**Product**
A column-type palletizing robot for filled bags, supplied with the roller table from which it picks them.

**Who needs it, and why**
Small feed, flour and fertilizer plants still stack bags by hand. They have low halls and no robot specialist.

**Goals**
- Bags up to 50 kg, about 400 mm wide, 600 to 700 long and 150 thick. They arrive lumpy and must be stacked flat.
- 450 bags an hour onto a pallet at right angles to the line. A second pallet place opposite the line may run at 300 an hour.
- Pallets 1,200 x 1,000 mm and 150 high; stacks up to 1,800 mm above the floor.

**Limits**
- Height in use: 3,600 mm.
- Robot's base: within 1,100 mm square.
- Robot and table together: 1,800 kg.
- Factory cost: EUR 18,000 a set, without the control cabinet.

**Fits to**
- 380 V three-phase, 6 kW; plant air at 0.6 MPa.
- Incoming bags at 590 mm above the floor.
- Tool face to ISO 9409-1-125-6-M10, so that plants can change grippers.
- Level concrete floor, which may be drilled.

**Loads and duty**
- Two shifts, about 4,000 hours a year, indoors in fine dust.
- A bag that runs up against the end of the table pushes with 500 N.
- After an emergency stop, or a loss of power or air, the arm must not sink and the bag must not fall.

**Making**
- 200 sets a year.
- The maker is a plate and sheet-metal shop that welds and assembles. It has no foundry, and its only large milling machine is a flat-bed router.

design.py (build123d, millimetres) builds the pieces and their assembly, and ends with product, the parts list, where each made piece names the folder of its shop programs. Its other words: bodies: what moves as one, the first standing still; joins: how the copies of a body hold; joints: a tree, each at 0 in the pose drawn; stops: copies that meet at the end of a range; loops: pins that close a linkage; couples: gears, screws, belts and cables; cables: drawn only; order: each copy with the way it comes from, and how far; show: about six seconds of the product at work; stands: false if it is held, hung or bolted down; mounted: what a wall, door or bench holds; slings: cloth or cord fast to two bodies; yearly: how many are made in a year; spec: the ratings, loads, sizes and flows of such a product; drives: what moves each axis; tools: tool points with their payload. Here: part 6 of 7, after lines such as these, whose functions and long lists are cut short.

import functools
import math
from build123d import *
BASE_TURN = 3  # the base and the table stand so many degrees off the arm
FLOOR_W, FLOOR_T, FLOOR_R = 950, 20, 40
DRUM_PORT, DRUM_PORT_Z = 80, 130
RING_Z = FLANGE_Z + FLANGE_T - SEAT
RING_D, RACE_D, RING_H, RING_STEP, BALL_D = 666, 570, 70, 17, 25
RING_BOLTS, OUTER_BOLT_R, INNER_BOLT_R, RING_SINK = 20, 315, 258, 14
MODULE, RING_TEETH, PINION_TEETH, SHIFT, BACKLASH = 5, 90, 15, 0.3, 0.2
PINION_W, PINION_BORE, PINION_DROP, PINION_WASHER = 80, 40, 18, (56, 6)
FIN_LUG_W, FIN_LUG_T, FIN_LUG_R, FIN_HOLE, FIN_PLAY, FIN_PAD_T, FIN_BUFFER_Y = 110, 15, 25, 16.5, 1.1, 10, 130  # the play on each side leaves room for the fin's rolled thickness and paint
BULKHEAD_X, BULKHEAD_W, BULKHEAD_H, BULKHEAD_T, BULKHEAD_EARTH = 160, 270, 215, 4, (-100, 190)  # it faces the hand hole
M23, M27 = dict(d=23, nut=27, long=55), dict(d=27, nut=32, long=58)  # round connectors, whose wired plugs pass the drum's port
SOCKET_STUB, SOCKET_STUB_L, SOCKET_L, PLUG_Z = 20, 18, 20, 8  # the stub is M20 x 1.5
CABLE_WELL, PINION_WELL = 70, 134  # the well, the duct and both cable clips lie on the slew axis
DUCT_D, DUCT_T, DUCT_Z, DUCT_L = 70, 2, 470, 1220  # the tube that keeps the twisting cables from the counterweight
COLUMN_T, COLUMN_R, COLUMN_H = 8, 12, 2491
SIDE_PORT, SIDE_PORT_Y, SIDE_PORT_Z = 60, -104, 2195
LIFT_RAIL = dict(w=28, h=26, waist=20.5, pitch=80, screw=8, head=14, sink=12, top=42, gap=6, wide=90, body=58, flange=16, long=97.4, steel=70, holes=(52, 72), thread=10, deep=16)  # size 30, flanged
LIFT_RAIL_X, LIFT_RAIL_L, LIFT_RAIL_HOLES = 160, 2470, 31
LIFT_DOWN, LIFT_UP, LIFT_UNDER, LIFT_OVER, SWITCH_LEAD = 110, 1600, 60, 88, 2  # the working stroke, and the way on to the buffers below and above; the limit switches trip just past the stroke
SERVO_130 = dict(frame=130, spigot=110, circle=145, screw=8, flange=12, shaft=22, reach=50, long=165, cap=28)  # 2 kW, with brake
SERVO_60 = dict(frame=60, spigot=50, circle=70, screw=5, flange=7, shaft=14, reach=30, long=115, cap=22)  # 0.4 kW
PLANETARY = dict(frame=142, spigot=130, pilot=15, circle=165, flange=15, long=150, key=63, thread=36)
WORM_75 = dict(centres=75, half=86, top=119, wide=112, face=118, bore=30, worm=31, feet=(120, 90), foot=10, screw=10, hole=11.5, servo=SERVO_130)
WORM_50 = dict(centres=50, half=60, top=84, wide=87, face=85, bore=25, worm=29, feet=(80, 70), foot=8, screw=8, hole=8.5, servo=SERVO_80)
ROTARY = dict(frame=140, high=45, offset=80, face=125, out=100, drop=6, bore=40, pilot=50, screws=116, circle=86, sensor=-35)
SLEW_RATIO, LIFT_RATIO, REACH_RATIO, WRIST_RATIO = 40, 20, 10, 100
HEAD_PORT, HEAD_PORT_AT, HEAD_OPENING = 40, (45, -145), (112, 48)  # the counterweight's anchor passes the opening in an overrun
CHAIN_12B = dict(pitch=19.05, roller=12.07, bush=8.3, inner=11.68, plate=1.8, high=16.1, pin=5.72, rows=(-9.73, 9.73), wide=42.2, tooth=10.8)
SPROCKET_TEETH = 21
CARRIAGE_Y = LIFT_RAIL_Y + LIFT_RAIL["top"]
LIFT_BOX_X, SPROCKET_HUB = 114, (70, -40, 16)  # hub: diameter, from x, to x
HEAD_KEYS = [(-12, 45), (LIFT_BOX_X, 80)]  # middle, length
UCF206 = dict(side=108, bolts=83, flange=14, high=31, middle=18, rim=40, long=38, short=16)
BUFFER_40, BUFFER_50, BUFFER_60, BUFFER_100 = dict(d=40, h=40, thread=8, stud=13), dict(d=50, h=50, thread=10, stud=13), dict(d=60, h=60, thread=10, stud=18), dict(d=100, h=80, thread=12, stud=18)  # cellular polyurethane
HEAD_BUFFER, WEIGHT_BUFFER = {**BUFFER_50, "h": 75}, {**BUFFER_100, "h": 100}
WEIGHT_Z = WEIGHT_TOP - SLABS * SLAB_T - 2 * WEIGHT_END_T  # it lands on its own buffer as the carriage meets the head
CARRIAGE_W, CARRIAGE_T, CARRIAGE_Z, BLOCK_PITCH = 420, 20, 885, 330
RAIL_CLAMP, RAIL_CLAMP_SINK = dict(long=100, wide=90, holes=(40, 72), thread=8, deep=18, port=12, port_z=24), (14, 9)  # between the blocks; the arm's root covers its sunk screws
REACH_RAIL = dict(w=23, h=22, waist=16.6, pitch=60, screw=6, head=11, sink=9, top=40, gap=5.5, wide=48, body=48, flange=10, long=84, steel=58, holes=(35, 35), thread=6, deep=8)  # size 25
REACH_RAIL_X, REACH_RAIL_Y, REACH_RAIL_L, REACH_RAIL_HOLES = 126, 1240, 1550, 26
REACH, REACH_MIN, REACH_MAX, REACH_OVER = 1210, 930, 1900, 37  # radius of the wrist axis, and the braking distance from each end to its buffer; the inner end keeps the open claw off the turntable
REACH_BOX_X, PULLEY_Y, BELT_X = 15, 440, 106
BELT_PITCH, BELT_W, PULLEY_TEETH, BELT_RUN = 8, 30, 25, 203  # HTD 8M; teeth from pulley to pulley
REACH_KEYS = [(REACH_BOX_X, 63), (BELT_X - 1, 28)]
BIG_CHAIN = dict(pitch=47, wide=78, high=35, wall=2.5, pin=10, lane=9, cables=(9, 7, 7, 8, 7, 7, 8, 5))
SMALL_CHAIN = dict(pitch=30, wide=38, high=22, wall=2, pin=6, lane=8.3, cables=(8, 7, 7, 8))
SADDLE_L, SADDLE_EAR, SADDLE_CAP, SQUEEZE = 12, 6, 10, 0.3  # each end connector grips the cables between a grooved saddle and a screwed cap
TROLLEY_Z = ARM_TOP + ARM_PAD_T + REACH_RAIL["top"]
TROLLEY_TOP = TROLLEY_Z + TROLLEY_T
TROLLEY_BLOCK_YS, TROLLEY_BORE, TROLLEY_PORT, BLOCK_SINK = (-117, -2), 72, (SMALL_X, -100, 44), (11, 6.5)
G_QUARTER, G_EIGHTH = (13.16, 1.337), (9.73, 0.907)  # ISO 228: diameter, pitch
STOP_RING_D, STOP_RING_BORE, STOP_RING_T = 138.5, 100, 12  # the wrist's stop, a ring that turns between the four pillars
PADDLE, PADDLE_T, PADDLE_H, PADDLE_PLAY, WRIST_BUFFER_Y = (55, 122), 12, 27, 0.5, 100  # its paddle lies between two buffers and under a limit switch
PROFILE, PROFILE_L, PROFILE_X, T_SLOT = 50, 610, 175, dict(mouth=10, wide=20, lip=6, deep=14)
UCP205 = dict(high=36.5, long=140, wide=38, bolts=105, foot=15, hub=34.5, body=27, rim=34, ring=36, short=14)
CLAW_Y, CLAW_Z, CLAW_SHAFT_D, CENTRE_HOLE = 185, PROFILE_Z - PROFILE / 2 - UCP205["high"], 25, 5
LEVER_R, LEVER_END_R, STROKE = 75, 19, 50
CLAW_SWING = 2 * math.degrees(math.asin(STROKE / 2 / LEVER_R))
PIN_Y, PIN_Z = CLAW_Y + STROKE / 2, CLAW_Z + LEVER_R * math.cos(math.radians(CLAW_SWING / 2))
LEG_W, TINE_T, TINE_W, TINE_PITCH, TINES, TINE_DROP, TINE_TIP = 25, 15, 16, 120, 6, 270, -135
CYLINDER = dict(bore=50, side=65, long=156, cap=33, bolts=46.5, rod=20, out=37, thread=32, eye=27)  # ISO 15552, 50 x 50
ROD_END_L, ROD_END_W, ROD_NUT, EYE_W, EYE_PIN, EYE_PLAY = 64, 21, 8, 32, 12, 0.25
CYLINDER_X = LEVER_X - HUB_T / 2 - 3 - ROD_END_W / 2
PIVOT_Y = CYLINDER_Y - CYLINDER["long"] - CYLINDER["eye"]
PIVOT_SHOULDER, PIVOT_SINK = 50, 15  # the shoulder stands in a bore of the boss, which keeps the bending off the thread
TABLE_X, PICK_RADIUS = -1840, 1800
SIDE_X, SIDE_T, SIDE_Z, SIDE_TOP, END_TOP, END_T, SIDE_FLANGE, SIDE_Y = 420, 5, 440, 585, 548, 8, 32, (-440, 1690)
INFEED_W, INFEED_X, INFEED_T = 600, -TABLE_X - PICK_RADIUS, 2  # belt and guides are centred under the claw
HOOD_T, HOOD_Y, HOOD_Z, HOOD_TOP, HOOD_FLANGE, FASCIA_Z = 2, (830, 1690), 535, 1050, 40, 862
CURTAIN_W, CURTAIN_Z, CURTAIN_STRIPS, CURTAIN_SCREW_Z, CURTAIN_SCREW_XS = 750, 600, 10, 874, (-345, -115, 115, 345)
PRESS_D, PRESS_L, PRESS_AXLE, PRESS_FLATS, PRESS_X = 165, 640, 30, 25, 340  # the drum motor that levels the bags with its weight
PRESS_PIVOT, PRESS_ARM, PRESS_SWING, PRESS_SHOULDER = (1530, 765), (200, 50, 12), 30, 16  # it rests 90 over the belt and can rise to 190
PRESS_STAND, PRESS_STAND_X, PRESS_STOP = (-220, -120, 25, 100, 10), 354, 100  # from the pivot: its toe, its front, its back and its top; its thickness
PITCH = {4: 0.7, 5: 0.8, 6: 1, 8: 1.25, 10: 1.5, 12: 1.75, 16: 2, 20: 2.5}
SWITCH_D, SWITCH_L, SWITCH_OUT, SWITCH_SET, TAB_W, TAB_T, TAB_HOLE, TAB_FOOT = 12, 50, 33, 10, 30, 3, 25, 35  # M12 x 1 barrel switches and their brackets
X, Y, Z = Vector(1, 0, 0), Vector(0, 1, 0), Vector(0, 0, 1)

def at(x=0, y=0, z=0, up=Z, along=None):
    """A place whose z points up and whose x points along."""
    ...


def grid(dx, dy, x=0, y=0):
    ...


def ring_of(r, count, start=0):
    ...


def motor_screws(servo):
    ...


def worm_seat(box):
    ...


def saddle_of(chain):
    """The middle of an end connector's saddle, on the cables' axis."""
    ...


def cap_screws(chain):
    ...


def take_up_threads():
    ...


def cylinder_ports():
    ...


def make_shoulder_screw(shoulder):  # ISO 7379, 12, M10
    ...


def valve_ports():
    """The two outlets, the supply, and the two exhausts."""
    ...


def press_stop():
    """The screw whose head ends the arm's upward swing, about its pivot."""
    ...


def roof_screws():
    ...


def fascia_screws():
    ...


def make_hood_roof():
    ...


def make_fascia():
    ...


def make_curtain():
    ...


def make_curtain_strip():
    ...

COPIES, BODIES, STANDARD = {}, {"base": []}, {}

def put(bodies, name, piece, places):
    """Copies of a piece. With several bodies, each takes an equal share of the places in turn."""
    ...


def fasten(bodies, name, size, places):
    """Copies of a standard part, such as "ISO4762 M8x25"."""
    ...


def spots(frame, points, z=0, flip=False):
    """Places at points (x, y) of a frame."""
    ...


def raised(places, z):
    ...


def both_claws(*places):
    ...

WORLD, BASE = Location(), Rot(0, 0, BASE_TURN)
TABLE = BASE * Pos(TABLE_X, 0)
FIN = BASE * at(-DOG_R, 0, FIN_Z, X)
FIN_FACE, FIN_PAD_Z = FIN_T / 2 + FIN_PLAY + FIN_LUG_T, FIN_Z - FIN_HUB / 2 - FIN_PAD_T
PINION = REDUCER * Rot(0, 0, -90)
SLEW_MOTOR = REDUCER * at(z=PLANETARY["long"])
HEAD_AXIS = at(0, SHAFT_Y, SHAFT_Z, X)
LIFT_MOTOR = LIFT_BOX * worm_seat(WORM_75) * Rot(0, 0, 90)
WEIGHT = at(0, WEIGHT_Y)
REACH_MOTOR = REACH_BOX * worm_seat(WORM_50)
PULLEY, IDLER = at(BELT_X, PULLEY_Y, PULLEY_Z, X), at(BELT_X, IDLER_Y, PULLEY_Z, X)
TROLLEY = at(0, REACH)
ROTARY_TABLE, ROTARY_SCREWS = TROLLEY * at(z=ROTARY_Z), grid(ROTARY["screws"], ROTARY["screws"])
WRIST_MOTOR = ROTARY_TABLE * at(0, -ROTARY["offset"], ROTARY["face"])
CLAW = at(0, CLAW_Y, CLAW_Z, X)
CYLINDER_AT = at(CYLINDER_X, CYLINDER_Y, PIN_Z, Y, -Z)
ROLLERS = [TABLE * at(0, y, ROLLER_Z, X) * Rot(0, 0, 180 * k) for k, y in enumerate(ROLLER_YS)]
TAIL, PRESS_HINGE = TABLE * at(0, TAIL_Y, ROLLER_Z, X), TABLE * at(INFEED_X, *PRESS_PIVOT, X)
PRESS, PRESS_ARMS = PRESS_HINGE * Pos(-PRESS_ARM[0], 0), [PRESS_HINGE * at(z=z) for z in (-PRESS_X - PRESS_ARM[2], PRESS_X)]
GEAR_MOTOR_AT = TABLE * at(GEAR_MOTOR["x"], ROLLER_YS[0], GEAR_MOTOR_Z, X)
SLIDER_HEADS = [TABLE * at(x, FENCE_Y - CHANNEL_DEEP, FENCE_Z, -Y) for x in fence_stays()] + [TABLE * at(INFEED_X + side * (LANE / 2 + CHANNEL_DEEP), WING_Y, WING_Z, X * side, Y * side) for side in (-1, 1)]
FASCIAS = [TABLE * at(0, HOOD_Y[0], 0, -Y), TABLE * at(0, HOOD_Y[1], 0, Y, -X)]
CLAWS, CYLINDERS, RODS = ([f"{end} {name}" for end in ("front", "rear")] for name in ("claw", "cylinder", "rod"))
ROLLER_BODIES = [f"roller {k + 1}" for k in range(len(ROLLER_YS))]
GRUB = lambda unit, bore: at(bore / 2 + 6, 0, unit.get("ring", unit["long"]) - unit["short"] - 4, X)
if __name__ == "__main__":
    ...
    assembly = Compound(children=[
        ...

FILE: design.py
        *fasten("press arms", "Press grub screw", "ISO4026 M6x12", [arm * at(-PRESS_ARM[0], PRESS_FLATS / 2 + 12, PRESS_ARM[2] / 2, Y) for arm in PRESS_ARMS]),  # Press grub screw
        *put("base", "Press roller bolt", make_shoulder_screw(PRESS_SHOULDER), [PRESS_HINGE * at(z=side * PRESS_STAND_X, up=Z * -side) for side in (-1, 1)]),  # Press roller bolt
        *fasten("base", "Press stop", "ISO4762 M10x12", [PRESS_HINGE * at(*press_stop(), side * PRESS_STAND_X, Z * -side) for side in (-1, 1)]),  # Press stop
        *put("base", "Fascia", make_fascia(), FASCIAS),  # Fascia
        *fasten("base", "Curtain nut", "CLINCH M5", spots(FASCIAS[0], [(x, CURTAIN_SCREW_Z) for x in CURTAIN_SCREW_XS], 0, True)),  # Curtain nut
        *put("base", "Hood roof", make_hood_roof(), TABLE * at(z=HOOD_TOP - HOOD_T)),  # Hood roof
        *fasten("base", "Hood screw", "ISO7380 M5x8", [s for fascia in FASCIAS for s in spots(fascia, fascia_screws(), HOOD_T)] + spots(TABLE, roof_screws(), HOOD_TOP)),  # Hood screw
        *put("base", "Curtain", make_curtain(), raised(FASCIAS[:1], HOOD_T)),  # Curtain
        *put("base", "Curtain strip", make_curtain_strip(), FASCIAS[0] * Pos(0, CURTAIN_SCREW_Z, 2 * HOOD_T)),  # Curtain strip
        *fasten("base", "Curtain screw", "ISO7380 M5x10", spots(FASCIAS[0], [(x, CURTAIN_SCREW_Z) for x in CURTAIN_SCREW_XS], 3 * HOOD_T)),  # Curtain screw
    ])


# ================================================================ pieces
STEEL, SHEET, ALLOY = "mild steel S235", "steel DC01", "aluminium 6061-T6"
WHITE, BLACK, ORANGE, ZINC = "#e4e3df paint", "black paint", "#e09a1e paint", "zinc steel"
MADE = {
    (STEEL, "#a39d94 paint"): ["Floor plate"],
    (STEEL, BLACK): ["Drum", "Drum flange", "Hatch", "Gusset", "Stop fin", "Fin pad", "Fin lug", "Switch stand", "Bulkhead", "Weight end plate", "Weight lug", "Weight slab", "Tine"],
    (STEEL, WHITE): ["Turntable", "Clip bar", "Column front", "Column rear", "Rib", "Cleat", "Switch bracket", "Weight guide", "Lifting lug", "Lift pad", "Head plate", "Upright", "Brace", "Carriage plate", "Shelf", "Stop bar",
                     "Moving bracket", "Fixed bracket", "Root plate", "Near arm tube", "Far arm tube", "Arm end", "Root deck", "Tip deck", "Stop lug", "Idler ear", "Gutter", "Reach pad", "Drive plate", "Valve stand",
                     "Guarded table side", "Notched table side", "Table end", "Belt bed", "Press stand", "Leg", "Stretcher", "Foot plate", "Motor plate", "Drive guard", "Stay", "Slider", "Picket", "Sensor bar",
                     "Switch flag", "Foot frame", "Cable duct", "Root gusset", "Press arm", "Wing post", "Take-up lug", "Guard lug", "Near guide slider", "Far guide slider",
                     "Upper clip bar", "Parking boss", "Near infeed side", "Far infeed side", "Bed rib", "Press pad", "Motor base", "Slider head", "Picket tab"],
    ("structural steel S355", WHITE): ["Dog", "Pointer"],
    (SHEET, WHITE): ["Rear panel", "Foot cover", "Foot lid", "Tray", "Near hood side", "Far hood side", "Fascia", "Hood roof", "Curtain strip"],
    (SHEET, ORANGE): ["Slotted cover side", "Plain cover side", "Cover nose", "Cover lid", "Chain guard", "Short chain guard", "Guard end"],
    (STEEL, ORANGE): ["Fence", "Wing"],
    (STEEL, ZINC): ["Pinion washer", "Adapter plate", "End washer", "Pillar", "Pivot plate", "Pivot boss", "Stop ring", "Stop paddle", "Switch plate", "Strap"],
    ("structural steel S355", ZINC): ["Wrist dog"],
    ("steel C45", "steel"): ["Head shaft", "Reach shaft", "Wrist shaft", "Tool flange"],
    ("hardened shaft steel", "steel"): ["Claw shaft"],  # bought ground to h6
    ("alloy steel 42CrMo4", "steel"): ["Pinion"],
    (ALLOY, "aluminium"): ["Trolley plate", "Belt block", "Buffer post", "Wrist housing", "Gripper plate", "Centring ring", "Claw arm", "Tie bar"],
    ("aluminium 7075-T6", "aluminium"): ["Lever"],
    ("aluminium 6063-T6", "aluminium"): ["Profile"],
    ("acetal (POM)", "white plastic"): ["Shoe"],
    ("rubber", "black rubber"): ["Curtain"],
}


def xyz(point):
    return [round(v, 3) for v in (point.position if isinstance(point, Location) else Vector(point))]


def way(place):
    return xyz((Location((0, 0, 0), place.orientation) * Pos(0, 0, 1)).position)


def threads(places, d, depth, pitch=None, male=False):
    """Threads that start at the places and run against their z."""
    return [{"male": male, "d": d, "pitch": pitch or PITCH[d], "from": xyz(place), "to": xyz(place * Pos(0, 0, -depth))} for place in places]


def bought(name, finish, grams=None, material="steel", threads=(), **more):
    return {"bought": name, "finish": finish, "material": material, **({"grams": grams} if grams else {}), **({"threads": threads} if threads else {}), **more}


def seat_threads(servo, place):
    return threads(spots(place, motor_screws(servo)), servo["screw"], 2 * servo["screw"])


def servo_pieces(piece, name, finish, grams):
    return {piece: bought(name, finish, grams[0], "aluminium"), f"{piece} encoder": bought(name, "black plastic", grams[1], "PA6"), f"{piece} rotor": bought(name, "steel", grams[2])}


def worm_pieces(axis, name, box, grams):
    tapped = seat_threads(box["servo"], worm_seat(box))
    return {f"{axis} gearbox": bought(name, "aluminium", grams[0], "aluminium", tapped), f"{axis} worm": bought(name, "steel", grams[1]), f"{axis} worm wheel": bought(name, "steel", grams[2])}


def block_threads(rail):
    return threads(spots(WORLD, grid(*rail["holes"]), rail["top"]), rail["thread"], rail["deep"])


def grub_thread(unit, bore):
    return threads([GRUB(unit, unit["rim"] - 12)], 6, (unit["rim"] - bore) / 2)


def cap_threads(front):
    z = 0 if front else -CYLINDER["long"]
    return threads(spots(WORLD, grid(CYLINDER["bolts"], CYLINDER["bolts"]), z, not front), 8, 16) + threads([at(0, CYLINDER["side"] / 2, cylinder_ports()[not front], Y)], G_QUARTER[0], 10, G_QUARTER[1])


def buffer_piece(size, joules):
    name = f"cellular polyurethane buffer {size['d']} x {size['h']}, {joules} J, M{size['thread']} stud"
    return bought(name, "black rubber", None, "foam", threads([WORLD], size["thread"], size["stud"], male=True))


def axle_piece(name, across=()):
    half = SIDE_X - SIDE_T
    return bought(name, ZINC, threads=threads([at(z=half), at(z=-half, up=-Z), *across], 8, 20))


def shoulder_screw_piece(shoulder):
    return bought(f"shoulder screw ISO 7379, 12 x {shoulder}, M10", "blackened steel", threads=threads([WORLD], 10, 16, male=True))


def chain_piece(name):
    """Rigid links on pivots; "flexible" is the nearest word, here and on the roller chains."""
    return bought(name, "black plastic", None, "PA6", flexible=True)


def chain_end_piece(chain, size):
    tapped = threads(spots(saddle_of(chain), cap_screws(chain)), 4, SADDLE_CAP + 2)
    return bought(f"end connector for cable chain {size}, with strain relief saddle and M4 inserts", "black plastic", None, "PA6", tapped)


def socket_piece(size, poles, grams):
    tapped = threads([WORLD], SOCKET_STUB, SOCKET_STUB_L, 1.5, True) + threads([at(z=SOCKET_L)], size["d"], SOCKET_L - 4, 1, True)
    return bought(f"round panel socket M{size['d']}, {poles}, keyed", "nickel", grams, "brass", tapped)


def plug_piece(size, poles, grams):
    return bought(f"round plug M{size['d']} with cable gland, {poles}, keyed", "nickel", grams, "brass", threads([at(up=-Z)], size["d"], SOCKET_L - PLUG_Z, 1))


def fitting_piece(name, finish, grams, thread, length):
    return bought(name, finish, grams, "brass", threads([WORLD], thread[0], length, thread[1], True))


SLEWING_RING, SLEW_REDUCER = "four-point ball slewing ring 666, internal teeth m5 z90, sealed", f"planetary reducer 142, {SLEW_RATIO}:1"
WRIST_REDUCER, LIFT_CHAIN = f"hollow rotary table 140 with planetary reducer, {WRIST_RATIO}:1, home sensor", "roller chain 12B-2, 129 links"
AIR_CYLINDER, TABLE_MOTOR = "air cylinder ISO 15552, 50 x 50, two reed switches", "helical gear motor 380 V 0.75 kW, 140 rpm, with sprocket 08B z15"
CONVEYOR_ROLLER, TAIL_ROLLER, IDLER_UNIT = "conveyor roller 60 x 830, two sprockets 08B z15", "crowned belt roller 60 x 640, axle 20 x 830 with take-up threads", "idler pulley HTD 8M z25 x 30 on ball bearings"
DRUM_MOTOR, THIN_BEARING = "drum motor 165 x 640, 380 V 0.37 kW, 0.44 m/s", "ball bearing 61813-2RS, 65 x 85 x 10"
MOTOR_POLES, ENCODER_POLES, SIGNAL_POLES = "3 + PE x 30 A 630 V and 4 x 7 A", "12 x 7 A", "28 x 7 A"
BARREL = threads([at(z=SWITCH_OUT - 4)], SWITCH_D, SWITCH_L - 4, 1, True)
BOUGHT = {
    "Slew buffer": buffer_piece(BUFFER_100, 630), "Weight buffer": buffer_piece(WEIGHT_BUFFER, 790), "Head buffer": buffer_piece(HEAD_BUFFER, 150), "Lift buffer": buffer_piece(BUFFER_50, 100), "Reach buffer": buffer_piece(BUFFER_60, 170),
    "Wrist buffer": buffer_piece(BUFFER_40, 50), "Press buffer": buffer_piece(BUFFER_40, 50),
    "Floor anchor": bought("concrete anchor bolt M20, flanged head", ZINC), "Service plug": bought("rubber plug 28", "black rubber", None, "rubber"),
    "Proximity switch": bought("inductive switch M12, 8 mm on all metals, 24 V PNP, with plug", "nickel", 25, "brass", BARREL),
    "Photo eye": bought("diffuse photo eye M12, 24 V PNP, with plug", "nickel", 25, "brass", BARREL),
    "Socket": socket_piece(M23, MOTOR_POLES, 70), "Encoder socket": socket_piece(M23, ENCODER_POLES, 65), "Signal socket": socket_piece(M27, SIGNAL_POLES, 85),
    "Motor plug": plug_piece(M23, MOTOR_POLES, 125), "Encoder plug": plug_piece(M23, ENCODER_POLES, 110), "Signal plug": plug_piece(M27, SIGNAL_POLES, 160),
    "Air inlet": bought("bulkhead push-in fitting 8, M12 x 1", "nickel", None, "brass", threads([WORLD], 12, 16, 1, True)),
    "Dump valve": bought("exhaust valve 3/2, normally venting, 24 V DC 3 W, 8 push-in, with pressure switch and silencer", "aluminium", 330, "aluminium"),
    "Junction box": bought("M12 sensor junction box, four ports, eight signals, 24 V", "black plastic", 150, "PA6"),
    "Cable clip": bought("cable clamp 35, rubber-lined steel, M6", ZINC, 25), "Lead clip": bought("cable clamp 9, rubber-lined steel, M5", ZINC, 5),
    "Earth lug": bought("crimp ring terminal M6, 4-6 mm2", "tin", 2, "copper"),
    **{f"{place} grommet": bought(f"rubber grommet {d}", "black rubber", None, "rubber") for place, d in (("Port", DRUM_PORT), ("Well", CABLE_WELL), ("Side", SIDE_PORT), ("Head", HEAD_PORT), ("Trolley", TROLLEY_PORT[2]))},
    "Duct bush": bought(f"ribbed end bush for tube {DUCT_D} x {DUCT_T}, rounded mouth", "black plastic", None, "PA6"),
    "Wrist cable clamp": bought(f"slit strain-relief insert for a bore of {ROTARY['bore']}, 4 x 6 and 4 x 4", "black rubber", None, "rubber"),
    "Inner ring": bought(SLEWING_RING, "steel"),
    "Outer ring": bought(SLEWING_RING, "steel", threads=threads(spots(WORLD, ring_of(OUTER_BOLT_R, RING_BOLTS), RING_H), 16, 32)),
    "Slew reducer": bought(SLEW_REDUCER, "blackened steel", 11500, threads=seat_threads(SERVO_130, at(z=PLANETARY["long"]))),
    "Slew reducer input": bought(SLEW_REDUCER, "steel", 550),
    "Slew reducer output": bought(SLEW_REDUCER, "steel", 5200, threads=threads([at(z=1 - PINION_DROP - PINION_W, up=-Z)], 16, PLANETARY["thread"])),
    **servo_pieces("Main motor", "AC servo motor 130, 380 V 2 kW, brake 24 V 8 N m, absolute encoder", BLACK, (7000, 450, 3300)),
    **servo_pieces("Reach motor", "AC servo motor 80, 380 V 0.75 kW, brake 24 V, absolute encoder", "aluminium", (2300, 160, 950)),
    **servo_pieces("Wrist motor", "AC servo motor 60, 380 V 0.4 kW, absolute encoder", "aluminium", (850, 80, 380)),
    **worm_pieces("Lift", f"worm gearbox 075, {LIFT_RATIO}:1", WORM_75, (6000, 900, 3000)),
    **worm_pieces("Reach", f"worm gearbox 050, {REACH_RATIO}:1", WORM_50, (2300, 550, 1200)),
    "Wrist reducer": bought(WRIST_REDUCER, BLACK, 2200, "aluminium", seat_threads(SERVO_60, at(0, -ROTARY["offset"], ROTARY["face"]))),
    "Wrist reducer input": bought(WRIST_REDUCER, "steel", 420),
    "Wrist reducer output": bought(WRIST_REDUCER, "steel", 2800, threads=threads(spots(WORLD, ring_of(ROTARY["circle"] / 2, 6), -ROTARY["drop"], True), 6, 14)),
    "Wrist bearing outer ring": bought(THIN_BEARING, "steel"), "Wrist bearing inner ring": bought(THIN_BEARING, "steel"),
    "Wrist circlip": bought("shaft circlip DIN 471 65 x 2.5, groove 62 x 2.65", "blackened steel", None, "spring steel", flexible=True),
    "Lift rail": bought(f"profile rail 30 x {LIFT_RAIL_L}", "steel"), "Reach rail": bought(f"profile rail 25 x {REACH_RAIL_L}", "steel"),
    "Lift block": bought("flanged ball block 30, sealed", "steel", 1100, threads=block_threads(LIFT_RAIL)),
    "Reach block": bought("square ball block 25, sealed", "steel", 520, threads=block_threads(REACH_RAIL)),
    "Rail clamp": bought("rail clamp 30, set by springs, released by air from 0.45 MPa, holds 2 kN, with throttled 4 mm push-in and hose tee", "steel", 1500,
                         threads=threads(spots(WORLD, grid(*RAIL_CLAMP["holes"]), LIFT_RAIL["top"]), RAIL_CLAMP["thread"], RAIL_CLAMP["deep"])),
    "Head bearing": bought("flange bearing unit UCF206", "dark grey paint", None, "cast iron"),
    "Head bearing insert": bought("flange bearing unit UCF206", "steel", threads=grub_thread(UCF206, WORM_75["bore"])),
    "Pillow block": bought("pillow block UCP205", "aluminium", None, "zinc"),
    "Pillow block insert": bought("pillow block UCP205", "steel", threads=grub_thread(UCP205, CLAW_SHAFT_D)),
    **{piece: bought(f"parallel key DIN 6885 A, 8 x 7 x {key[1]}", "steel") for piece, key in zip(("Sprocket key", "Lift wheel key", "Reach wheel key", "Pulley key"), HEAD_KEYS + REACH_KEYS)},
    "Lift sprocket": bought("sprocket 12B-2 z21, hardened teeth, bore 30 with keyway", "blackened steel", threads=threads([at(0, SPROCKET_HUB[0] / 2, SPROCKET_HUB[1] + 12, Y)], 8, 16.7)),
    **{f"Lift chain {end} run": bought(LIFT_CHAIN, "blackened steel", flexible=True) for end in ("front", "rear")}, "Lift chain wrap": bought(LIFT_CHAIN, "blackened steel"),
    "Chain anchor": bought("chain anchor for 12B-2, with its pins", ZINC),
    "Main cable chain": chain_piece("cable chain 30 x 75, R125, 2 m"), "Feed cable chain": chain_piece("cable chain 30 x 75, R125, 2.4 m"), "Small cable chain": chain_piece("cable chain 18 x 35, R63, 0.9 m"),
    "Main chain end": chain_end_piece(BIG_CHAIN, "30 x 75"), "Small chain end": chain_end_piece(SMALL_CHAIN, "18 x 35"),
    "Main chain clamp": bought("strain relief cable clamp for cable chain 30 x 75", "black plastic", None, "PA6"), "Small chain clamp": bought("strain relief cable clamp for cable chain 18 x 35", "black plastic", None, "PA6"),
    "Drive pulley": bought("timing pulley HTD 8M z25 x 30, bore 25 with keyway", "steel"),
    "Idler pulley": bought(IDLER_UNIT, "steel"), "Idler sleeve": bought(IDLER_UNIT, "steel"),
    "Reach belt": bought("timing belt HTD 8M x 30, steel cord", "black rubber", None, "rubber"),
    "Belt clamp plate": bought("toothed clamp plate HTD 8M x 30", "aluminium", None, "aluminium"),
    "Valve": bought("pneumatic solenoid valve 5/2, G1/4, 24 V DC 3 W, two coils", "aluminium", 290, "aluminium",
                    threads([*valve_ports()[0], valve_ports()[1]], G_QUARTER[0], 10, G_QUARTER[1]) + threads(valve_ports()[2], G_EIGHTH[0], 10, G_EIGHTH[1])),
    "Branch fitting": fitting_piece("push-in Y branch G1/4, two 6 mm tubes", "black plastic", 25, G_QUARTER, 7), "Supply elbow": fitting_piece("push-in elbow G1/4, 8 mm tube, swivelling", "black plastic", 22, G_QUARTER, 7),
    "Silencer": fitting_piece("sintered silencer G1/8", "brass", 10, G_EIGHTH, 6),
    "Profile cap": bought("end cap for profile 50 x 50, ribbed peg", "black plastic", None, "PA6"),
    "Slot nut": bought("slot nut 10, M10", ZINC, threads=threads([at(z=-1.5)], 10, T_SLOT["lip"] + 4.5)),
    "Locking bush": bought("keyless locking bush 25 x 42", "steel"),  # tightened to hold 270 N m in a lever and 135 in an arm, three times the cylinder's push
    "Pivot screw": shoulder_screw_piece(PIVOT_SHOULDER), "Press roller bolt": shoulder_screw_piece(PRESS_SHOULDER),
    "Cylinder barrel": bought(AIR_CYLINDER, "aluminium", None, "aluminium"),
    "Cylinder front cap": bought(AIR_CYLINDER, BLACK, None, "aluminium", cap_threads(True)), "Cylinder rear cap": bought(AIR_CYLINDER, BLACK, None, "aluminium", cap_threads(False)),
    "Cylinder rod": bought(AIR_CYLINDER, "chrome", 620, threads=threads([at(z=CYLINDER["out"] + STROKE + CYLINDER["thread"])], 16, CYLINDER["thread"], 1.5, True)),
    "Cylinder eye": bought("swivel flange ISO 15552 MP4, 50", BLACK, None, "aluminium"),
    "Flow control": bought("one-way flow control G1/4, 6 push-in, with a 4 mm branch", "blue plastic", 30, "PA6", threads([WORLD], G_QUARTER[0], 8, G_QUARTER[1], True)),
    "Pilot check": bought("pilot-operated check valve G1/4 with flow control and bleed button, 6 push-in, 4 mm pilot", "blue plastic", 45, "PA6", threads([WORLD], G_QUARTER[0], 8, G_QUARTER[1], True)),
    "Rod end": bought("rod end ISO 12240-4, M16 x 1.5", ZINC, threads=threads([at(z=-ROD_END_L, up=-Z)], 16, 28, 1.5)), "Rod end ball": bought("rod end ISO 12240-4, M16 x 1.5", "steel"),
    "Levelling foot": bought("levelling foot 80 with anchor hole, M16 x 100", ZINC, threads=threads([at(z=120)], 16, 92, male=True)),
    "Gear motor": bought(TABLE_MOTOR, "grey paint", 17000, "aluminium"), "Gear motor shaft": bought(TABLE_MOTOR, "steel"),
    "Roller": bought(CONVEYOR_ROLLER, "chrome"), "Roller axle": axle_piece(CONVEYOR_ROLLER),
    "Tail roller": bought(TAIL_ROLLER, ZINC), "Tail roller axle": axle_piece(TAIL_ROLLER, take_up_threads()),
    "Press roller": bought(DRUM_MOTOR, ZINC, 13000), "Press roller axle": bought(DRUM_MOTOR, "steel", 12000),
    "Drive chain": bought("roller chain 08B-1, 54 links", "blackened steel", flexible=True), "Roller chain": bought("roller chain 08B-1, 34 links", "blackened steel", flexible=True),
    "Infeed belt": bought(f"PVC belt {INFEED_W} x {INFEED_T}, closed by a laced joint", "black rubber", None, "rubber"),
}


def copies(*names):
    """All copies of each piece that is named, or the one copy: "Gusset", "Gusset-2"."""
    return [copy for name in names for copy in ([name] if name[-1].isdigit() else [f"{name}-{k + 1}" for k in range(len(COPIES.get(name, ())))])]


def some(name, *numbers):
    return [f"{name}-{k}" for k in numbers]


def place_of(copy):
    name, number = copy.rsplit("-", 1)
    return COPIES[name][int(number) - 1] if COPIES else WORLD


# ================================================================ joins
def each(first, second, how="weld"):
    """Every copy of the first with every copy of the second."""
    return [[a, b, how] for a in copies(*first) for b in copies(*second)]


def paired(first, second, how="weld"):
    return [[a, b, how] for a, b in zip(copies(*first), copies(*second))]


def share(name, k):
    """The first half of a piece's copies for k = 0, the second for 1."""
    half = len(copies(name)) // 2
    return copies(name)[k * half:(k + 1) * half]


def shared(pair, name, how):
    return [join for k, piece in enumerate(pair) for join in each([piece], share(name, k), how)]

# Screws without a lock nut are set with medium thread locker
TUBES, TABLE_SIDES, COVER_SIDES = ["Near arm tube", "Far arm tube"], ["Guarded table side", "Notched table side"], ["Slotted cover side", "Plain cover side"]
HOOD_SIDES, INFEED_SIDES, SLIDER_KINDS = ["Near hood side", "Far hood side"], ["Near infeed side", "Far infeed side"], ["Slider", "Near guide slider", "Far guide slider"]
JOINS = [
    *each(["Floor plate"], ["Drum", "Gusset", "Clip bar", "Switch stand", "Bulkhead", "Fin lug"]), *each(["Drum"], ["Drum flange", "Gusset"]), *each(["Stop fin"], ["Fin pad"]),
    *each(["Turntable"], ["Dog", "Switch flag-1"]), *each(["Foot frame"], ["Column front", "Column rear"]), *each(["Column front"], ["Column rear", "Weight guide", "Lifting lug", "Lift pad", "Parking boss", *some("Switch flag", 2, 3)]),
    *each(["Column rear"], ["Rib", "Cleat", "Upper clip bar", "Switch bracket-1"]), *each(["Cable duct"], some("Rib", 1, 2)), *each(["Foot cover"], ["Foot lid"]), *each(["Weight end plate-2"], ["Weight lug"]), *each(["Stop ring"], ["Stop paddle"]),
    *each(["Head plate"], ["Upright", "Brace"]), *each(["Upright"], ["Brace"]), *each(["Carriage plate"], ["Shelf", *some("Switch bracket", 2, 3)]), *each(["Shelf-2"], ["Stop bar"]),
    *each(TUBES, ["Root plate", "Arm end", "Root deck", "Tip deck", "Stop lug"]), *paired(TUBES, ["Reach pad"]), *each(["Near arm tube"], ["Tray", "Gutter"]), *each(["Far arm tube"], some("Switch bracket", 4, 5, 6)),
    *each(["Root plate", "Reach pad"], ["Root deck"]), *each(["Root plate", "Root deck"], ["Root gusset"]), *each(["Tip deck"], ["Idler ear"]), *each(["Cover nose"], COVER_SIDES), *paired(["Pivot plate"], ["Pivot boss"]),
    *paired(TABLE_SIDES, INFEED_SIDES), *each(TABLE_SIDES, ["Table end-1"]), *each(INFEED_SIDES, ["Table end-2", "Bed rib"]), *paired(TABLE_SIDES + INFEED_SIDES, some("Leg", 1, 3, 2, 4)), *paired(["Leg"], ["Foot plate"]),
    *each(["Belt bed"], ["Bed rib", "Wing post"]), *each(["Press stand"], some("Bed rib", 3, 4)), *paired(["Press stand"], ["Press pad"]), *paired(SLIDER_KINDS, ["Slider head"]), *paired(some("Picket", 2, 1), ["Picket tab"]),
    *each(some("Leg", 1, 3), some("Stretcher", 1, 2)), *each(some("Leg", 2, 4), some("Stretcher", 3, 4)), *each(["Stretcher-1"], ["Motor plate"]), *each(["Chain guard"], ["Guard end"]),
    *each(["Table end-2"], ["Take-up lug"]), *each(TABLE_SIDES[:1], ["Guard lug"]),
    *each(["Turntable"], ["Foot dowel", "Service plug"], "press"), *each(["Cable duct"], ["Duct bush"], "press"), *each(["Wrist shaft"], ["Wrist bearing inner ring", "Shaft dowel", "Wrist cable clamp"], "press"), *each(["Wrist dog"], ["Dog dowel"], "press"),
    *each(["Carriage plate"], ["Root dowel"], "press"), *each(["Gripper plate"], ["Tool dowel"], "press"), *paired(["Profile cap"], some("Profile", 1, 2, 2, 1), "press"),
    *shared(COVER_SIDES, "Lid nut", "press"), *shared(HOOD_SIDES, "Hood nut", "press"), *each(["Fascia-1"], ["Curtain nut"], "press"),
    *paired(["Locking bush"], some("Claw shaft", 1, 1, 1, 2, 2, 2), "press"), *paired(["Locking bush"], [*some("Claw arm", 2, 1), "Lever-1", *some("Claw arm", 4, 3), "Lever-2"], "press"),
]


# ================================================================ motion
def joint(kind, name, on, moves, place, axis=None, travel=None):
    return {"name": name, "type": kind, "on": on, "moves": moves, "at": xyz(place), "axis": xyz(axis) if axis else way(place), **({"range": travel} if travel else {})}


def spindle(name, on, place):
    return joint("hinge", name, on, name, place)


def geared(rotor, axis, ratio, *between):
    return {"follows": rotor, "drive": axis, "ratio": ratio, "between": copies(*between), "unit": True}


def belted(follower, driver, wheels, belt):
    return {"follows": follower, "drive": driver, "between": wheels, "belt": belt}


def drive(axis, by, rated, peak, speed, brake=False):
    return {"joint": axis, "by": by, "rated": rated, "peak": peak, "speed": speed, "brake": brake}


# Stopping from full speed with a bag takes 12 degrees of slew, 83 mm of lift, 32 mm of reach and 8 degrees of wrist. From limit switch to solid buffer there are 27 degrees, 90 mm down and 134 up, 72 mm and 12 degrees.
# The buffers alone take the slew's 530 J, the reach's 60 J and the wrist's 26 J. Of the lift, with its counterweight and rotor, the three lower ones take 230 J of their 300;
# the two upper ones take 290 J of their 300 if the counterweight's own does not share it. The ranges of the slides, the stop fin and the wrist's stop run from buffer to buffer.
# The reach's inner buffer, pressed solid, keeps the wrist's radius at 856, so that the open claw clears the turntable at any angle.
SLEW_RANGE, WRIST_RANGE, OVER_HOOD = [BASE_TURN - 165, BASE_TURN + 165], [-165, 165], 750
LIFT_RANGE, REACH_RANGE = [-LIFT_DOWN - LIFT_UNDER, LIFT_UP + LIFT_OVER], [REACH_MIN - REACH_OVER - REACH, REACH_MAX + REACH_OVER - REACH]
FIN_TILT = round(math.degrees((FIN_PAD_Z - FLOOR_T - BUFFER_100["h"]) / (FIN_BUFFER_Y + BUFFER_100["d"] / 2 - 3)), 1)
PADDLE_TILT = round(math.degrees(PADDLE_PLAY / (WRIST_BUFFER_Y + BUFFER_40["d"] / 2 - 3)), 2)
LIFT_PER_TURN, REACH_PER_TURN = SPROCKET_TEETH * CHAIN_12B["pitch"], PULLEY_TEETH * BELT_PITCH
JOINTS = [
    {**joint("hinge", "slew", "base", "column", at(z=RING_Z + RING_H / 2), Z, SLEW_RANGE), "after": {"lift": OVER_HOOD}},  # it slews at any height; only the controller keeps the claw over the table and its hood
    joint("slide", "lift", "column", "carriage", at(0, CARRIAGE_Y, CARRIAGE_Z), Z, LIFT_RANGE),
    joint("slide", "reach", "carriage", "trolley", TROLLEY * at(z=TROLLEY_Z), Y, REACH_RANGE),
    joint("hinge", "wrist", "trolley", "gripper", ROTARY_TABLE, Z, WRIST_RANGE),
    spindle("pinion", "column", PINION), spindle("slew rotor", "column", SLEW_MOTOR), spindle("sprocket", "column", HEAD_AXIS), spindle("lift rotor", "column", LIFT_MOTOR),
    joint("slide", "counterweight", "column", "counterweight", WEIGHT * at(z=WEIGHT_Z), -Z, LIFT_RANGE),
    spindle("pulley", "carriage", PULLEY), spindle("idler", "carriage", IDLER), spindle("reach rotor", "carriage", REACH_MOTOR), spindle("wrist rotor", "trolley", WRIST_MOTOR),
    *[joint("hinge", claw, "gripper", claw, place, None, [0, round(CLAW_SWING, 2)]) for claw, place in zip(CLAWS, both_claws(CLAW))],
    *[joint("hinge", cylinder, "gripper", cylinder, place, None, [-5, 5]) for cylinder, place in zip(CYLINDERS, both_claws(at(CYLINDER_X, PIVOT_Y, PIN_Z, X)))],  # a free pin; the lever keeps it within one degree
    *[joint("slide", rod, cylinder, rod, place, None, [-STROKE, 0]) for rod, cylinder, place in zip(RODS, CYLINDERS, both_claws(CYLINDER_AT))],
    spindle("table drive", "base", GEAR_MOTOR_AT), *[spindle(roller, "base", place) for roller, place in zip(ROLLER_BODIES, ROLLERS)], spindle("tail roller", "base", TAIL),
    {**joint("hinge", "press arms", "base", "press arms", PRESS_HINGE * at(up=-Z), None, [0, PRESS_SWING]), "holds_by": "load"}, spindle("press roller", "press arms", PRESS * at(up=-Z)),
    {**joint("hinge", "stop fin", "base", "stop fin", FIN, None, [-FIN_TILT, FIN_TILT]), "holds_by": "load"},
    {**joint("hinge", "wrist stop", "trolley", "wrist stop", TROLLEY * at(z=TROLLEY_TOP + STOP_RING_T / 2), Z, [-PADDLE_TILT, PADDLE_TILT]), "holds_by": "load"},
]
COUPLES = [
    {"follows": "pinion", "drive": "slew", "ratio": -RING_TEETH / PINION_TEETH, "between": ["Pinion-1", "Inner ring-1"]},
    geared("slew rotor", "pinion", SLEW_RATIO, "Slew reducer input", "Slew reducer output"),
    {"follows": "sprocket", "drive": "lift", "ratio": 360 / LIFT_PER_TURN, "between": ["Lift sprocket-1", "Chain anchor-1"]},  # the sprocket's teeth drive the open lift chain, which is pinned into the anchor
    {"follows": "counterweight", "drive": "lift", "ratio": 1, "cable": True},
    geared("lift rotor", "sprocket", LIFT_RATIO, "Lift worm", "Lift worm wheel"),
    {"follows": "pulley", "drive": "reach", "ratio": 360 / REACH_PER_TURN, "between": ["Drive pulley-1", "Belt clamp plate-1"]},  # the pulley's teeth drive the belt, which the plate clamps to the trolley
    belted("idler", "pulley", ["Idler pulley-1", "Drive pulley-1"], "Reach belt-1"),
    geared("reach rotor", "pulley", REACH_RATIO, "Reach worm", "Reach worm wheel"),
    geared("wrist rotor", "wrist", WRIST_RATIO, "Wrist reducer input", "Wrist reducer output"),
    belted(ROLLER_BODIES[0], "table drive", ["Roller-1", "Gear motor shaft-1"], "Drive chain-1"),
    *[belted(ROLLER_BODIES[k], ROLLER_BODIES[k - 1], some("Roller", k + 1, k), f"Roller chain-{k}") for k in range(1, len(ROLLERS))],
    belted("tail roller", ROLLER_BODIES[-1], ["Tail roller-1", f"Roller-{len(ROLLERS)}"], "Infeed belt-1"),
]
STOPS_MET = [
    {"joint": "lift", "at": LIFT_RANGE[0], "between": ["Lift buffer-2", "Turntable-1"]}, {"joint": "lift", "at": LIFT_RANGE[1], "between": ["Head buffer-1", "Head plate-1"]},
    *[{"joint": "reach", "at": end, "between": ["Wrist housing-1", f"Reach buffer-{k}"]} for k, end in enumerate(REACH_RANGE, 1)],
    *[{"joint": "stop fin", "at": end, "between": [f"Fin pad-{k}", f"Slew buffer-{k}"]} for k, end in enumerate((FIN_TILT, -FIN_TILT), 1)],
    *[{"joint": "wrist stop", "at": end, "between": ["Stop paddle-1", f"Wrist buffer-{k}"]} for k, end in enumerate((PADDLE_TILT, -PADDLE_TILT), 1)],
    *[{"joint": "press arms", "at": end, "between": ["Press arm-1", stop]} for end, stop in ((0, "Press buffer-1"), (PRESS_SWING, "Press stop-1"))],
    *[{"joint": rod, "at": end, "between": [f"Cylinder rod-{k}", f"Cylinder {cap} cap-{k}"]} for k, rod in enumerate(RODS, 1) for end, cap in ((0, "front"), (-STROKE, "rear"))],
]
DRIVES = [  # 3,000 rpm motors of 6.4, 2.4 and 1.3 N m, less the gearing's losses; the cylinders at 0.6 MPa
    drive("slew", ["Main motor-1", "Main motor rotor-1"], 1350, 2500, 75, True),
    drive("lift", ["Main motor-2", "Main motor rotor-2"], 1600, 4800, 1000, True),  # it never starts or stops at more than 6 m/s2, so that both runs of the chain stay taut
    drive("reach", ["Reach motor-1", "Reach motor rotor-1"], 600, 1800, 1000, True),
    drive("wrist", ["Wrist motor-1", "Wrist motor rotor-1"], 100, 200, 180),
    *[drive(rod, [f"Cylinder barrel-{k}", f"Cylinder rod-{k}"], 990, 1170, 200) for k, rod in enumerate(RODS, 1)],
    drive("table drive", ["Gear motor-1", "Gear motor shaft-1"], 48, 96, 840),
    drive("press roller", ["Press roller axle-1", "Press roller-1"], 66, 130, 305),
]
OPEN, SHUT = {rod: -STROKE for rod in RODS}, {rod: 0 for rod in RODS}
AT_TABLE = {"slew": 90 + BASE_TURN, "reach": PICK_RADIUS - REACH}
SHOW = [
    {"move": {"lift": OVER_HOOD, "table drive": 700, "press roller": 255}, "seconds": 0.9},
    {"move": {**AT_TABLE, **OPEN, "table drive": 1800, "press roller": 655}, "seconds": 1.4},
    {"move": {"lift": 145}, "seconds": 0.7},
    {"move": SHUT, "seconds": 0.4},
    {"move": {"lift": OVER_HOOD}, "seconds": 0.7},
    {"move": {"slew": -10, "lift": 1400, "reach": -100, "wrist": 90}, "seconds": 1.5},
    {"move": OPEN, "seconds": 0.4},
    {"move": {"slew": 0, "lift": 0, "reach": 0, "wrist": 0, **SHUT}, "seconds": 1.5},
]


# ================================================================ order of assembly
# Each welded frame is machined and painted before anything is screwed to it, and the cables are drawn in before the covers go on; the order has no step for these
def lay(heading, travel, *names):
    """One step for each piece, its copies together; pieces in a list are one bought unit."""
    return [{"put": copies(*([name] if isinstance(name, str) else name)), "from": xyz(heading), "travel": travel} for name in names]


def moved(path, *names):
    return [{"put": copies(*names), "path": [xyz(move) for move in path]}]


def along_axis(travel, *names):
    """Each copy comes in along its own axis, as a screw does."""
    steps = {}
    for name in names:
        for copy in copies(*([name] if isinstance(name, str) else name)):
            steps.setdefault((str(name), tuple(way(place_of(copy)))), []).append(copy)
    return [{"put": batch, "from": [math.copysign(1, travel) * v for v in heading], "travel": abs(travel)} for (_, heading), batch in steps.items()]


def one_by_one(heading, travel, *names):
    return lay(heading, travel, *copies(*names))


def threaded(*names):
    """Chains and open belts are laid in place and then closed, pinned or snapped in; "threaded" is the nearest word."""
    return [{"put": copies(*names), "in_place": "threaded"}]


def first(*names):
    return [{"put": copies(*names)}]


def aside(name, path, *steps):
    """A group that is built on the bench, and the path by which it then goes in."""
    return [{"group": name, "steps": [step for part in steps for step in part]}, {"put": [f"@{name}"], "path": [xyz(move) for move in path]}]


def claw_steps(k):
    """The front claw for k = 1, the rear one for 2."""
    out, side = Y * (3 - 2 * k), X * (3 - 2 * k)
    own = lambda name, count: some(name, *range((k - 1) * count + 1, k * count + 1))
    inserts, blocks, arms, bushes = own("Pillow block insert", 2), own("Pillow block", 2), own("Claw arm", 2), own("Locking bush", 3)
    return aside(f"claw {k}", [-Z * 80], first(f"Claw shaft-{k}"), lay(-side, 120, [blocks[0], inserts[0]], arms[0], bushes[1], f"Lever-{k}", bushes[2]), lay(side, 120, [blocks[1], inserts[1]], arms[1], bushes[0]),
                 along_axis(60, own("Claw grub screw", 2)))


def comb_steps(k):
    out = Y * (3 - 2 * k)
    own = lambda name, count: some(name, *range((k - 1) * count + 1, k * count + 1))
    return [*moved([-out * 5, -Z * 200], *own("Tie bar", 2)), *along_axis(100, own("Claw arm screw", 4)), *moved([-out * 12, -Z * 250], *own("Tine", TINES)), *along_axis(100, own("Tine screw", 2 * TINES))]


def cylinder_steps(k):
    out, side = Y * (3 - 2 * k), X * (3 - 2 * k)
    return aside(f"cylinder {k}", [-side * 100], first(*[f"Cylinder {part}-{k}" for part in ("barrel", "front cap", "rear cap", "rod")]), along_axis(30, [f"Flow control-{k}", f"Pilot check-{k}"]),
                 lay(-out, 60, f"Cylinder eye-{k}", some("Eye screw", *range(4 * k - 3, 4 * k + 1))), lay(out, 60, f"Rod nut-{k}", [f"Rod end-{k}", f"Rod end ball-{k}"]))


def slid_in(profile, *nuts):
    """Slot nuts go in from a profile's end, the farthest first."""
    return aside(f"profile {profile}", [-Z * 60], first(f"Profile-{profile}"), one_by_one(Y, PROFILE_L, *sorted(some("Slot nut", *nuts), key=lambda nut: place_of(nut).position.Y)), along_axis(30, some("Profile cap", profile, 5 - profile)))


def through_window(*names, rise=45):
    """Screws that are brought in through the window in the column's foot."""
    return [step for screw in copies(*names) for step in moved([Z * rise, X * (math.copysign(108, place_of(screw).position.X) - place_of(screw).position.X), -Y * 350], screw)]


def into_pockets(name, box, middle, onward):
    """A gearbox's bolts are slid in from its flanks, and drop into its feet."""
    return [step for bolt in copies(name) for step in moved([Z * (2 * box["screw"] + 0.5), X * math.copysign(25, place_of(bolt).position.X - middle), onward], bolt)]


def servo_parts(name, k=1):
    return [f"{name}{part}-{k}" for part in ("", " encoder", " rotor")]


def toward_axis(copy):
    """The way out of the drum: toward the slew axis, then up."""
    spot = place_of(copy).position
    return [Vector(spot.X, spot.Y) * -0.4, Z * 300]


def over_bulkhead(name):
    """Fittings come down through the drum's flange, over the bulkhead's edge and into its face."""
    return moved([TABLE_X_WAY * 20, Z * (FLOOR_T + BULKHEAD_H + 25 - place_of(f"{name}-1").position.Z), TABLE_X_WAY * -25, Z * 300], name)


def through_port(*names):
    """Each plug comes in through the drum's rear port with its lead on, and is screwed home through the hand hole."""
    plugs = sorted(copies(*names), key=lambda plug: -place_of(plug).position.Y)
    corners = lambda p: [p, p + TABLE_X_WAY * 25, *[(BASE * Pos(q)).position for q in ((BULKHEAD_X + PLUG_Z + 25, -190, p.Z), *[(-M23["long"] / 2, y, FLOOR_T + DRUM_PORT_Z) for y in (-260, -420)])]]
    return [step for plug in plugs for way_out in [corners(place_of(plug).position)] for step in moved([b - a for a, b in zip(way_out, way_out[1:])], plug)]


def behind_heads(name):
    """Two for each slider's head: they come down beside the slider and go in from behind."""
    return [step for k, head in enumerate(SLIDER_HEADS) for step in moved([head.z_axis.direction * 25, head.x_axis.direction * (45 if k < 2 else math.copysign(45, -head.x_axis.direction.Y)), Z * 200], *some(name, 2 * k + 1, 2 * k + 2))]


TABLE_X_WAY, TABLE_Y_WAY = Vector(way(BASE * at(up=X))), Vector(way(BASE * at(up=Y)))
BASE_STEPS = [
    *first("Floor plate"), *lay(Z, 400, "Clip bar", "Switch stand", "Bulkhead", "Fin lug", "Drum", "Gusset"), *lay(Z, 100, "Drum flange", "Floor anchor"),
    *[step for k, side in ((1, 1), (2, -1)) for step in moved([Z * 220, TABLE_X_WAY * 60 + TABLE_Y_WAY * side * 20, Z * 200], f"Slew buffer-{k}")],
    *aside("fin", [Z * 155, TABLE_X_WAY * 125, Z * 300], first("Stop fin"), lay(-Z, 30, "Fin pad")), *along_axis(250, "Fin bolt"), *moved([TABLE_X_WAY * 30, Z * 300], "Fin nut"),
    *[step for k in (1, 2, 3) for step in moved([-Z * 45, *toward_axis(f"Proximity switch-{k}")], f"Proximity switch-{k}") + moved([Z * 34, *toward_axis(f"Switch nut-{k}")], f"Switch nut-{k}")],
    *[step for name in ("Socket", "Air inlet", "Encoder socket", "Signal socket") for step in over_bulkhead(name)], *moved([TABLE_X_WAY * -20, Z * 400], "Socket nut", "Air inlet nut"),
    *[step for name in ("Dump valve", "Dump valve screw") for step in moved([TABLE_X_WAY * -40, Z * 300], name)],
    *[step for name in ("Earth lug-1", "Earth screw-1") for step in moved([TABLE_X_WAY * 15, Z * 400], name)],
    *[step for name in ("Earth lug-2", "Earth screw-2", "Cable clip-1", "Clip screw-1") for step in moved([Y * 30, -X * 60, Z * 400], name)],
    *[step for name in ("Cable clip-3", "Clip screw-3") for step in moved([Z * 250, TABLE_X_WAY * -90 + TABLE_Y_WAY * 80, Z * 200], name)], *lay(-TABLE_Y_WAY, 40, "Port grommet"),
    *lay(Z, 150, ["Inner ring", "Outer ring"], "Inner ring screw"),
]
COLUMN_STEPS = [
    *aside("column", [Z * 300], first("Column front"), lay(-Y, 400, "Foot frame", "Weight guide"),
           aside("rear half", [-Y * 250], first("Column rear"), lay(Y, 250, "Rib", "Cleat", "Upper clip bar", "Cable duct"), moved([-X * 10, Y * 100], "Switch bracket-1")),
           lay(Y, 60, "Lift pad", some("Switch flag", 2, 3)), lay(X, 60, "Parking boss"), lay(Z, 300, "Lifting lug"), lay(Y, 60, "Lift rail", "Lift rail screw"), lay(-X, 30, "Side grommet"),
           lay(-Z, 60, "Duct bush-1"), moved([Z * 22, -Y * 250], "Duct bush-2"), moved([X * 5, -Y * 250], "Cable clip-2"), lay(-Y, 250, some("Earth lug", 3, 4), some("Earth screw", 3, 4), "Clip screw-2"),
           aside("turntable", [-Z * 150], first("Turntable"), lay(-Z, 200, "Dog", "Switch flag-1"), lay(Z, 40, "Foot dowel", "Weight buffer", "Service plug"), lay(-Z, 40, "Well grommet")), lay(-Z, 200, "Foot screw")),
    *lay(Z, 100, "Turntable washer", "Turntable bolt", "Pointer", "Pointer screw"), *lay(X, 100, "Parking nut", "Parking bolt"),
    *moved([-Y * 45, -X * 70, -Y * 250], "Proximity switch-4"), *moved([Y * 40, -X * 70, -Y * 300], "Switch nut-4"),
    *aside("slew drive", [Z * 125, -Y * 350], first("Slew reducer", "Slew reducer input", "Slew reducer output"), lay(-Z, 100, "Adapter plate"),
           [step for screw in copies("Reducer screw") for step in moved([Z * 30, X * place_of(screw).position.X], screw)], lay(-Z, 100, "Pinion", "Pinion washer", "Pinion bolt")),
    *through_window("Adapter washer", "Adapter screw"), *moved([Z * 52, -Y * 350], *servo_parts("Main motor")), *through_window(*some("Main motor screw", 1, 2, 3, 4)),
    *lay(Z, COLUMN_H, "Lift block-1", "Rail clamp-1", "Lift block-2", "Lift block-3", "Rail clamp-2", "Lift block-4"),
    *aside("carriage", [Y * 150], first("Carriage plate"), lay(-Y, 80, "Shelf", "Stop bar"), lay(Z, 60, some("Switch bracket", 2, 3), "Head buffer"), lay(-Z, 150, "Lift buffer", "Chain take-up screw"), lay(Z, 150, "Chain jam nut"),
           lay(Y, 60, "Root dowel", some("Proximity switch", 5, 6)), lay(-Y, 60, some("Switch nut", 5, 6))),
    *lay(Y, 60, "Lift block screw", "Rail clamp screw", "Moving bracket", "Moving bracket screw"),
    # the crane lowers the counterweight by its lugs onto the parking bolt, which is backed out and locked once the chain is hung
    *aside("counterweight", [Z * 1000], first("Weight end plate-1"), one_by_one(Z, 100, "Weight slab"), aside("weight top", [Z * 100], first("Weight end plate-2"), lay(Z, 60, "Weight lug")),
           lay(Z, 700, "Tie rod"), along_axis(60, "Tie washer", "Tie nut", "Shoe", "Shoe washer", "Shoe screw"), lay(Z, 100, "Chain anchor-2")),
    *aside("head", [Z * 100], first("Head plate"), lay(Z, 200, "Upright", "Brace", "Head grommet"), lay(X, 60, ["Head bearing", "Head bearing insert"], "Head bearing screw"),
           aside("lift gear", [X * 350], first("Head shaft"), along_axis(30, "Sprocket key", "Lift wheel key"), lay(-X, 150, "Lift sprocket"), along_axis(60, "Sprocket set screw"),
                 lay(X, 200, ["Lift gearbox", "Lift worm", "Lift worm wheel"], "End washer-1", "End bolt-1")),
           into_pockets("Lift gearbox bolt", WORM_75, LIFT_BOX_X, Z * 250), along_axis(60, "Head grub screw")),
    *along_axis(60, "Head screw"), *lay(-Y, 250, servo_parts("Main motor", 2), some("Main motor screw", 5, 6, 7, 8)),
    *lay(Z, 100, "Chain anchor-1"), *threaded("Lift chain front run", "Lift chain wrap", "Lift chain rear run"),  # the anchors are pinned on first, with the carriage on its buffers and the counterweight parked under the head's opening
    *lay(Z, 100, "Chain take-up nut"), *lay(Z, 550, "Anchor screw"),
]
ARM_STEPS = [
    *aside("arm", [Y * 100], first("Root plate"), lay(Y, 100, *TUBES, "Arm end"), lay(Z, 150, "Stop lug", "Root deck", "Root gusset", "Tip deck", "Idler ear", "Reach pad", some("Switch bracket", 4, 5, 6)), lay(-X, 50, "Tray"), lay(-Z, 100, "Gutter"),
           lay(-Z, 200, some("Proximity switch", 7, 8, 9)), lay(Z, 100, some("Switch nut", 7, 8, 9), "Reach rail", "Reach rail screw", "Small chain end-1"),
           along_axis(40, "Gutter screw", "Small chain clamp-1", some("Small clamp screw", 1, 2), "Reach buffer", "Lead clip", "Lead clip screw", "Junction box-1", some("Junction screw", 1, 2)),
           [step for k in (2, 4, 1, 3) for step in moved([Y * (REACH_RAIL_Y - (REACH_RAIL_L + REACH_RAIL["long"]) / 2 - 2 - REACH - TROLLEY_BLOCK_YS[1 - k % 2]), Z * 100], f"Reach block-{k}")],
           aside("trolley", [Z * 150], first("Trolley plate"), lay(-Z, 60, "Wrist housing", "Small chain end-2", "Small chain screw", "Small chain clamp-2", some("Small clamp screw", 3, 4)), lay(Z, 60, "Wrist housing screw", "Trolley grommet")),
           lay(Z, 60, "Reach block screw", "Belt block", "Junction box-2", some("Junction screw", 3, 4)),
           aside("valves", [Z * 100], first("Valve stand"), aside("valve", [X * 60], first("Valve"), along_axis(40, "Silencer", "Supply elbow", "Branch fitting")), lay(X, 60, "Valve screw")), moved([Z * 18, -X * 60], "Valve stand screw"),
           lay(Z, 60, "Pillar"), aside("wrist stop", [Z * 100], first("Stop ring"), lay(Z, 40, "Stop paddle")),
           *[aside(f"post {k}", [Z * 100], first(f"Buffer post-{k}"), along_axis(30, f"Wrist buffer-{k}")) for k in (1, 2)], lay(Z, 100, "Post screw"),
           aside("wrist", [Z * 300], first("Wrist reducer", "Wrist reducer input", "Wrist reducer output"),
                 aside("wrist shaft", [-Z * 250], first("Wrist shaft"), lay(-Z, 30, "Shaft dowel")), lay(-Z, 250, "Wrist cable clamp"),  # the dowel is pressed into the bare shaft, its flange on a ring anvil
                 aside("dog", [-Z * 280], first("Wrist dog"), lay(Z, 30, "Dog dowel")), lay(-Z, 250, "Wrist shaft screw")),
           lay(-Z, 100, ["Wrist bearing outer ring", "Wrist bearing inner ring"], "Wrist circlip"),  # the rotary table lines itself up with this bearing before its screws are tightened
           aside("wrist switch", [Z * 100], first("Switch plate"), lay(Z, 60, "Proximity switch-10"), lay(-Z, 60, "Switch nut-10")),
           lay(Z, 200, "Wrist reducer washer", "Wrist reducer screw", servo_parts("Wrist motor"), "Wrist motor screw"), lay(-Z, 60, "Tool flange", "Tool flange screw"),
           aside("reach gear", [Z * 100], first("Reach shaft"), lay(-Y, 30, "Reach wheel key", "Pulley key"), lay(-X, 150, ["Reach gearbox", "Reach worm", "Reach worm wheel"], "End washer-2", "End bolt-2"), lay(-Z, 60, "Drive plate"),
                 into_pockets("Reach gearbox bolt", WORM_50, REACH_BOX_X, Z * 150)),
           lay(Z, 250, "Pillar screw", servo_parts("Reach motor"), "Reach motor screw"), lay(X, 100, "Drive pulley", "End washer-3", "End bolt-3"),
           lay(Z, 100, ["Idler pulley", "Idler sleeve"]), along_axis(100, "Idler washer", "Idler bolt", "Idler nut", "Tension nut", "Tension screw"), threaded("Reach belt"), moved([Z * 4, X * 100], "Belt clamp plate"), lay(Z, 100, "Belt clamp screw"),
           threaded("Small cable chain")),
    *moved([Y * 46, -Z * 150], *some("Root screw", 1, 3, 5, 7)), *moved([Y * 46, Z * 400], *some("Root screw", 2, 4, 6, 8)), *lay(Z, 100, "Earth lug-5", "Earth screw-5"),
    *aside("gripper", [-Z * 100], first("Gripper plate"), lay(Z, 40, "Centring ring", "Tool dowel"), slid_in(1, 1, 2, 5, 6, 9, 10, 13, 14), slid_in(2, 3, 4, 7, 8, 11, 12, 15, 16), along_axis(60, "Plate screw"),
           [step for k in (1, 2) for step in aside(f"pivot {k}", [X * (2 * k - 3) * 60], first(f"Pivot plate-{k}"), lay(X * (2 * k - 3), 60, f"Pivot boss-{k}"))], along_axis(60, "Pivot plate screw"),
           claw_steps(1), claw_steps(2), along_axis(250, "Pillow washer", "Pillow screw", "Lever washer"), comb_steps(1), comb_steps(2), cylinder_steps(1), cylinder_steps(2), along_axis(80, "Pivot washer", "Pivot screw", "Lever screw")),
    *along_axis(360, "Gripper screw"),
]
COVER_STEPS = [
    *lay(-X, 200, "Fixed bracket", "Fixed bracket washer", "Fixed bracket screw"), *lay(-Y, 60, "Main chain end"), *along_axis(30, "Main chain screw", "Main chain clamp", "Main clamp screw"),
    *threaded("Main cable chain"), *threaded("Feed cable chain"), *along_axis(100, "Feed chain screw"),
    *aside("foot cover", [Z * 30, -Y * 150], first("Foot cover"), lay(Z, 60, "Foot lid")), *lay(-Y, 40, "Rear panel", "Panel screw"),
    *through_port("Motor plug", "Encoder plug", "Signal plug"), *lay(TABLE_X_WAY, 60, "Hatch"), *along_axis(30, "Hatch screw"),
    *aside("arm cover", [Z * 450], first("Cover nose"),
           *[aside(side.lower(), [X * (120 * k - 60)], first(side), moved([-Z * 5, X * (100 - 200 * k)], *share("Lid nut", k))) for k, side in enumerate(COVER_SIDES)]),
    *along_axis(40, "Skirt screw", "Cover lid", "Lid screw"),
]
TABLE_STEPS = aside(
    "table", [TABLE_X_WAY * -500], first("Leg-1"), lay(TABLE_X_WAY, 60, some("Stretcher", 1, 2), "Leg-3"), lay(Z, 200, *TABLE_SIDES, *INFEED_SIDES), lay(-Z, 60, some("Leg", 2, 4), *copies("Stretcher")[2:], "Foot plate"),
    lay(Z, 200, "Table end", "Bed rib", "Belt bed", "Press stand", "Press pad", "Wing post", "Take-up lug", "Guard lug"), lay(-TABLE_Y_WAY, 300, "Motor plate"), lay(-Z, 150, "Foot nut", "Levelling foot"),
    lay(Z, 70, "Jack stud", some("Jack nut", 1, 2, 3, 4), "Press buffer"), moved([Z * 40, -TABLE_Y_WAY * 300], "Motor base"), lay(Z, 40, some("Jack nut", 5, 6, 7, 8)),
    moved([TABLE_X_WAY * 110, -TABLE_Y_WAY * 300], "Gear motor", "Gear motor shaft"), moved([Z * 35, -TABLE_Y_WAY * 300], *some("Gear motor screw", 1, 3)),
    lay(Z, 400, some("Gear motor screw", 2, 4)), lay(Z, 100, "Earth lug-6", "Earth screw-6"),
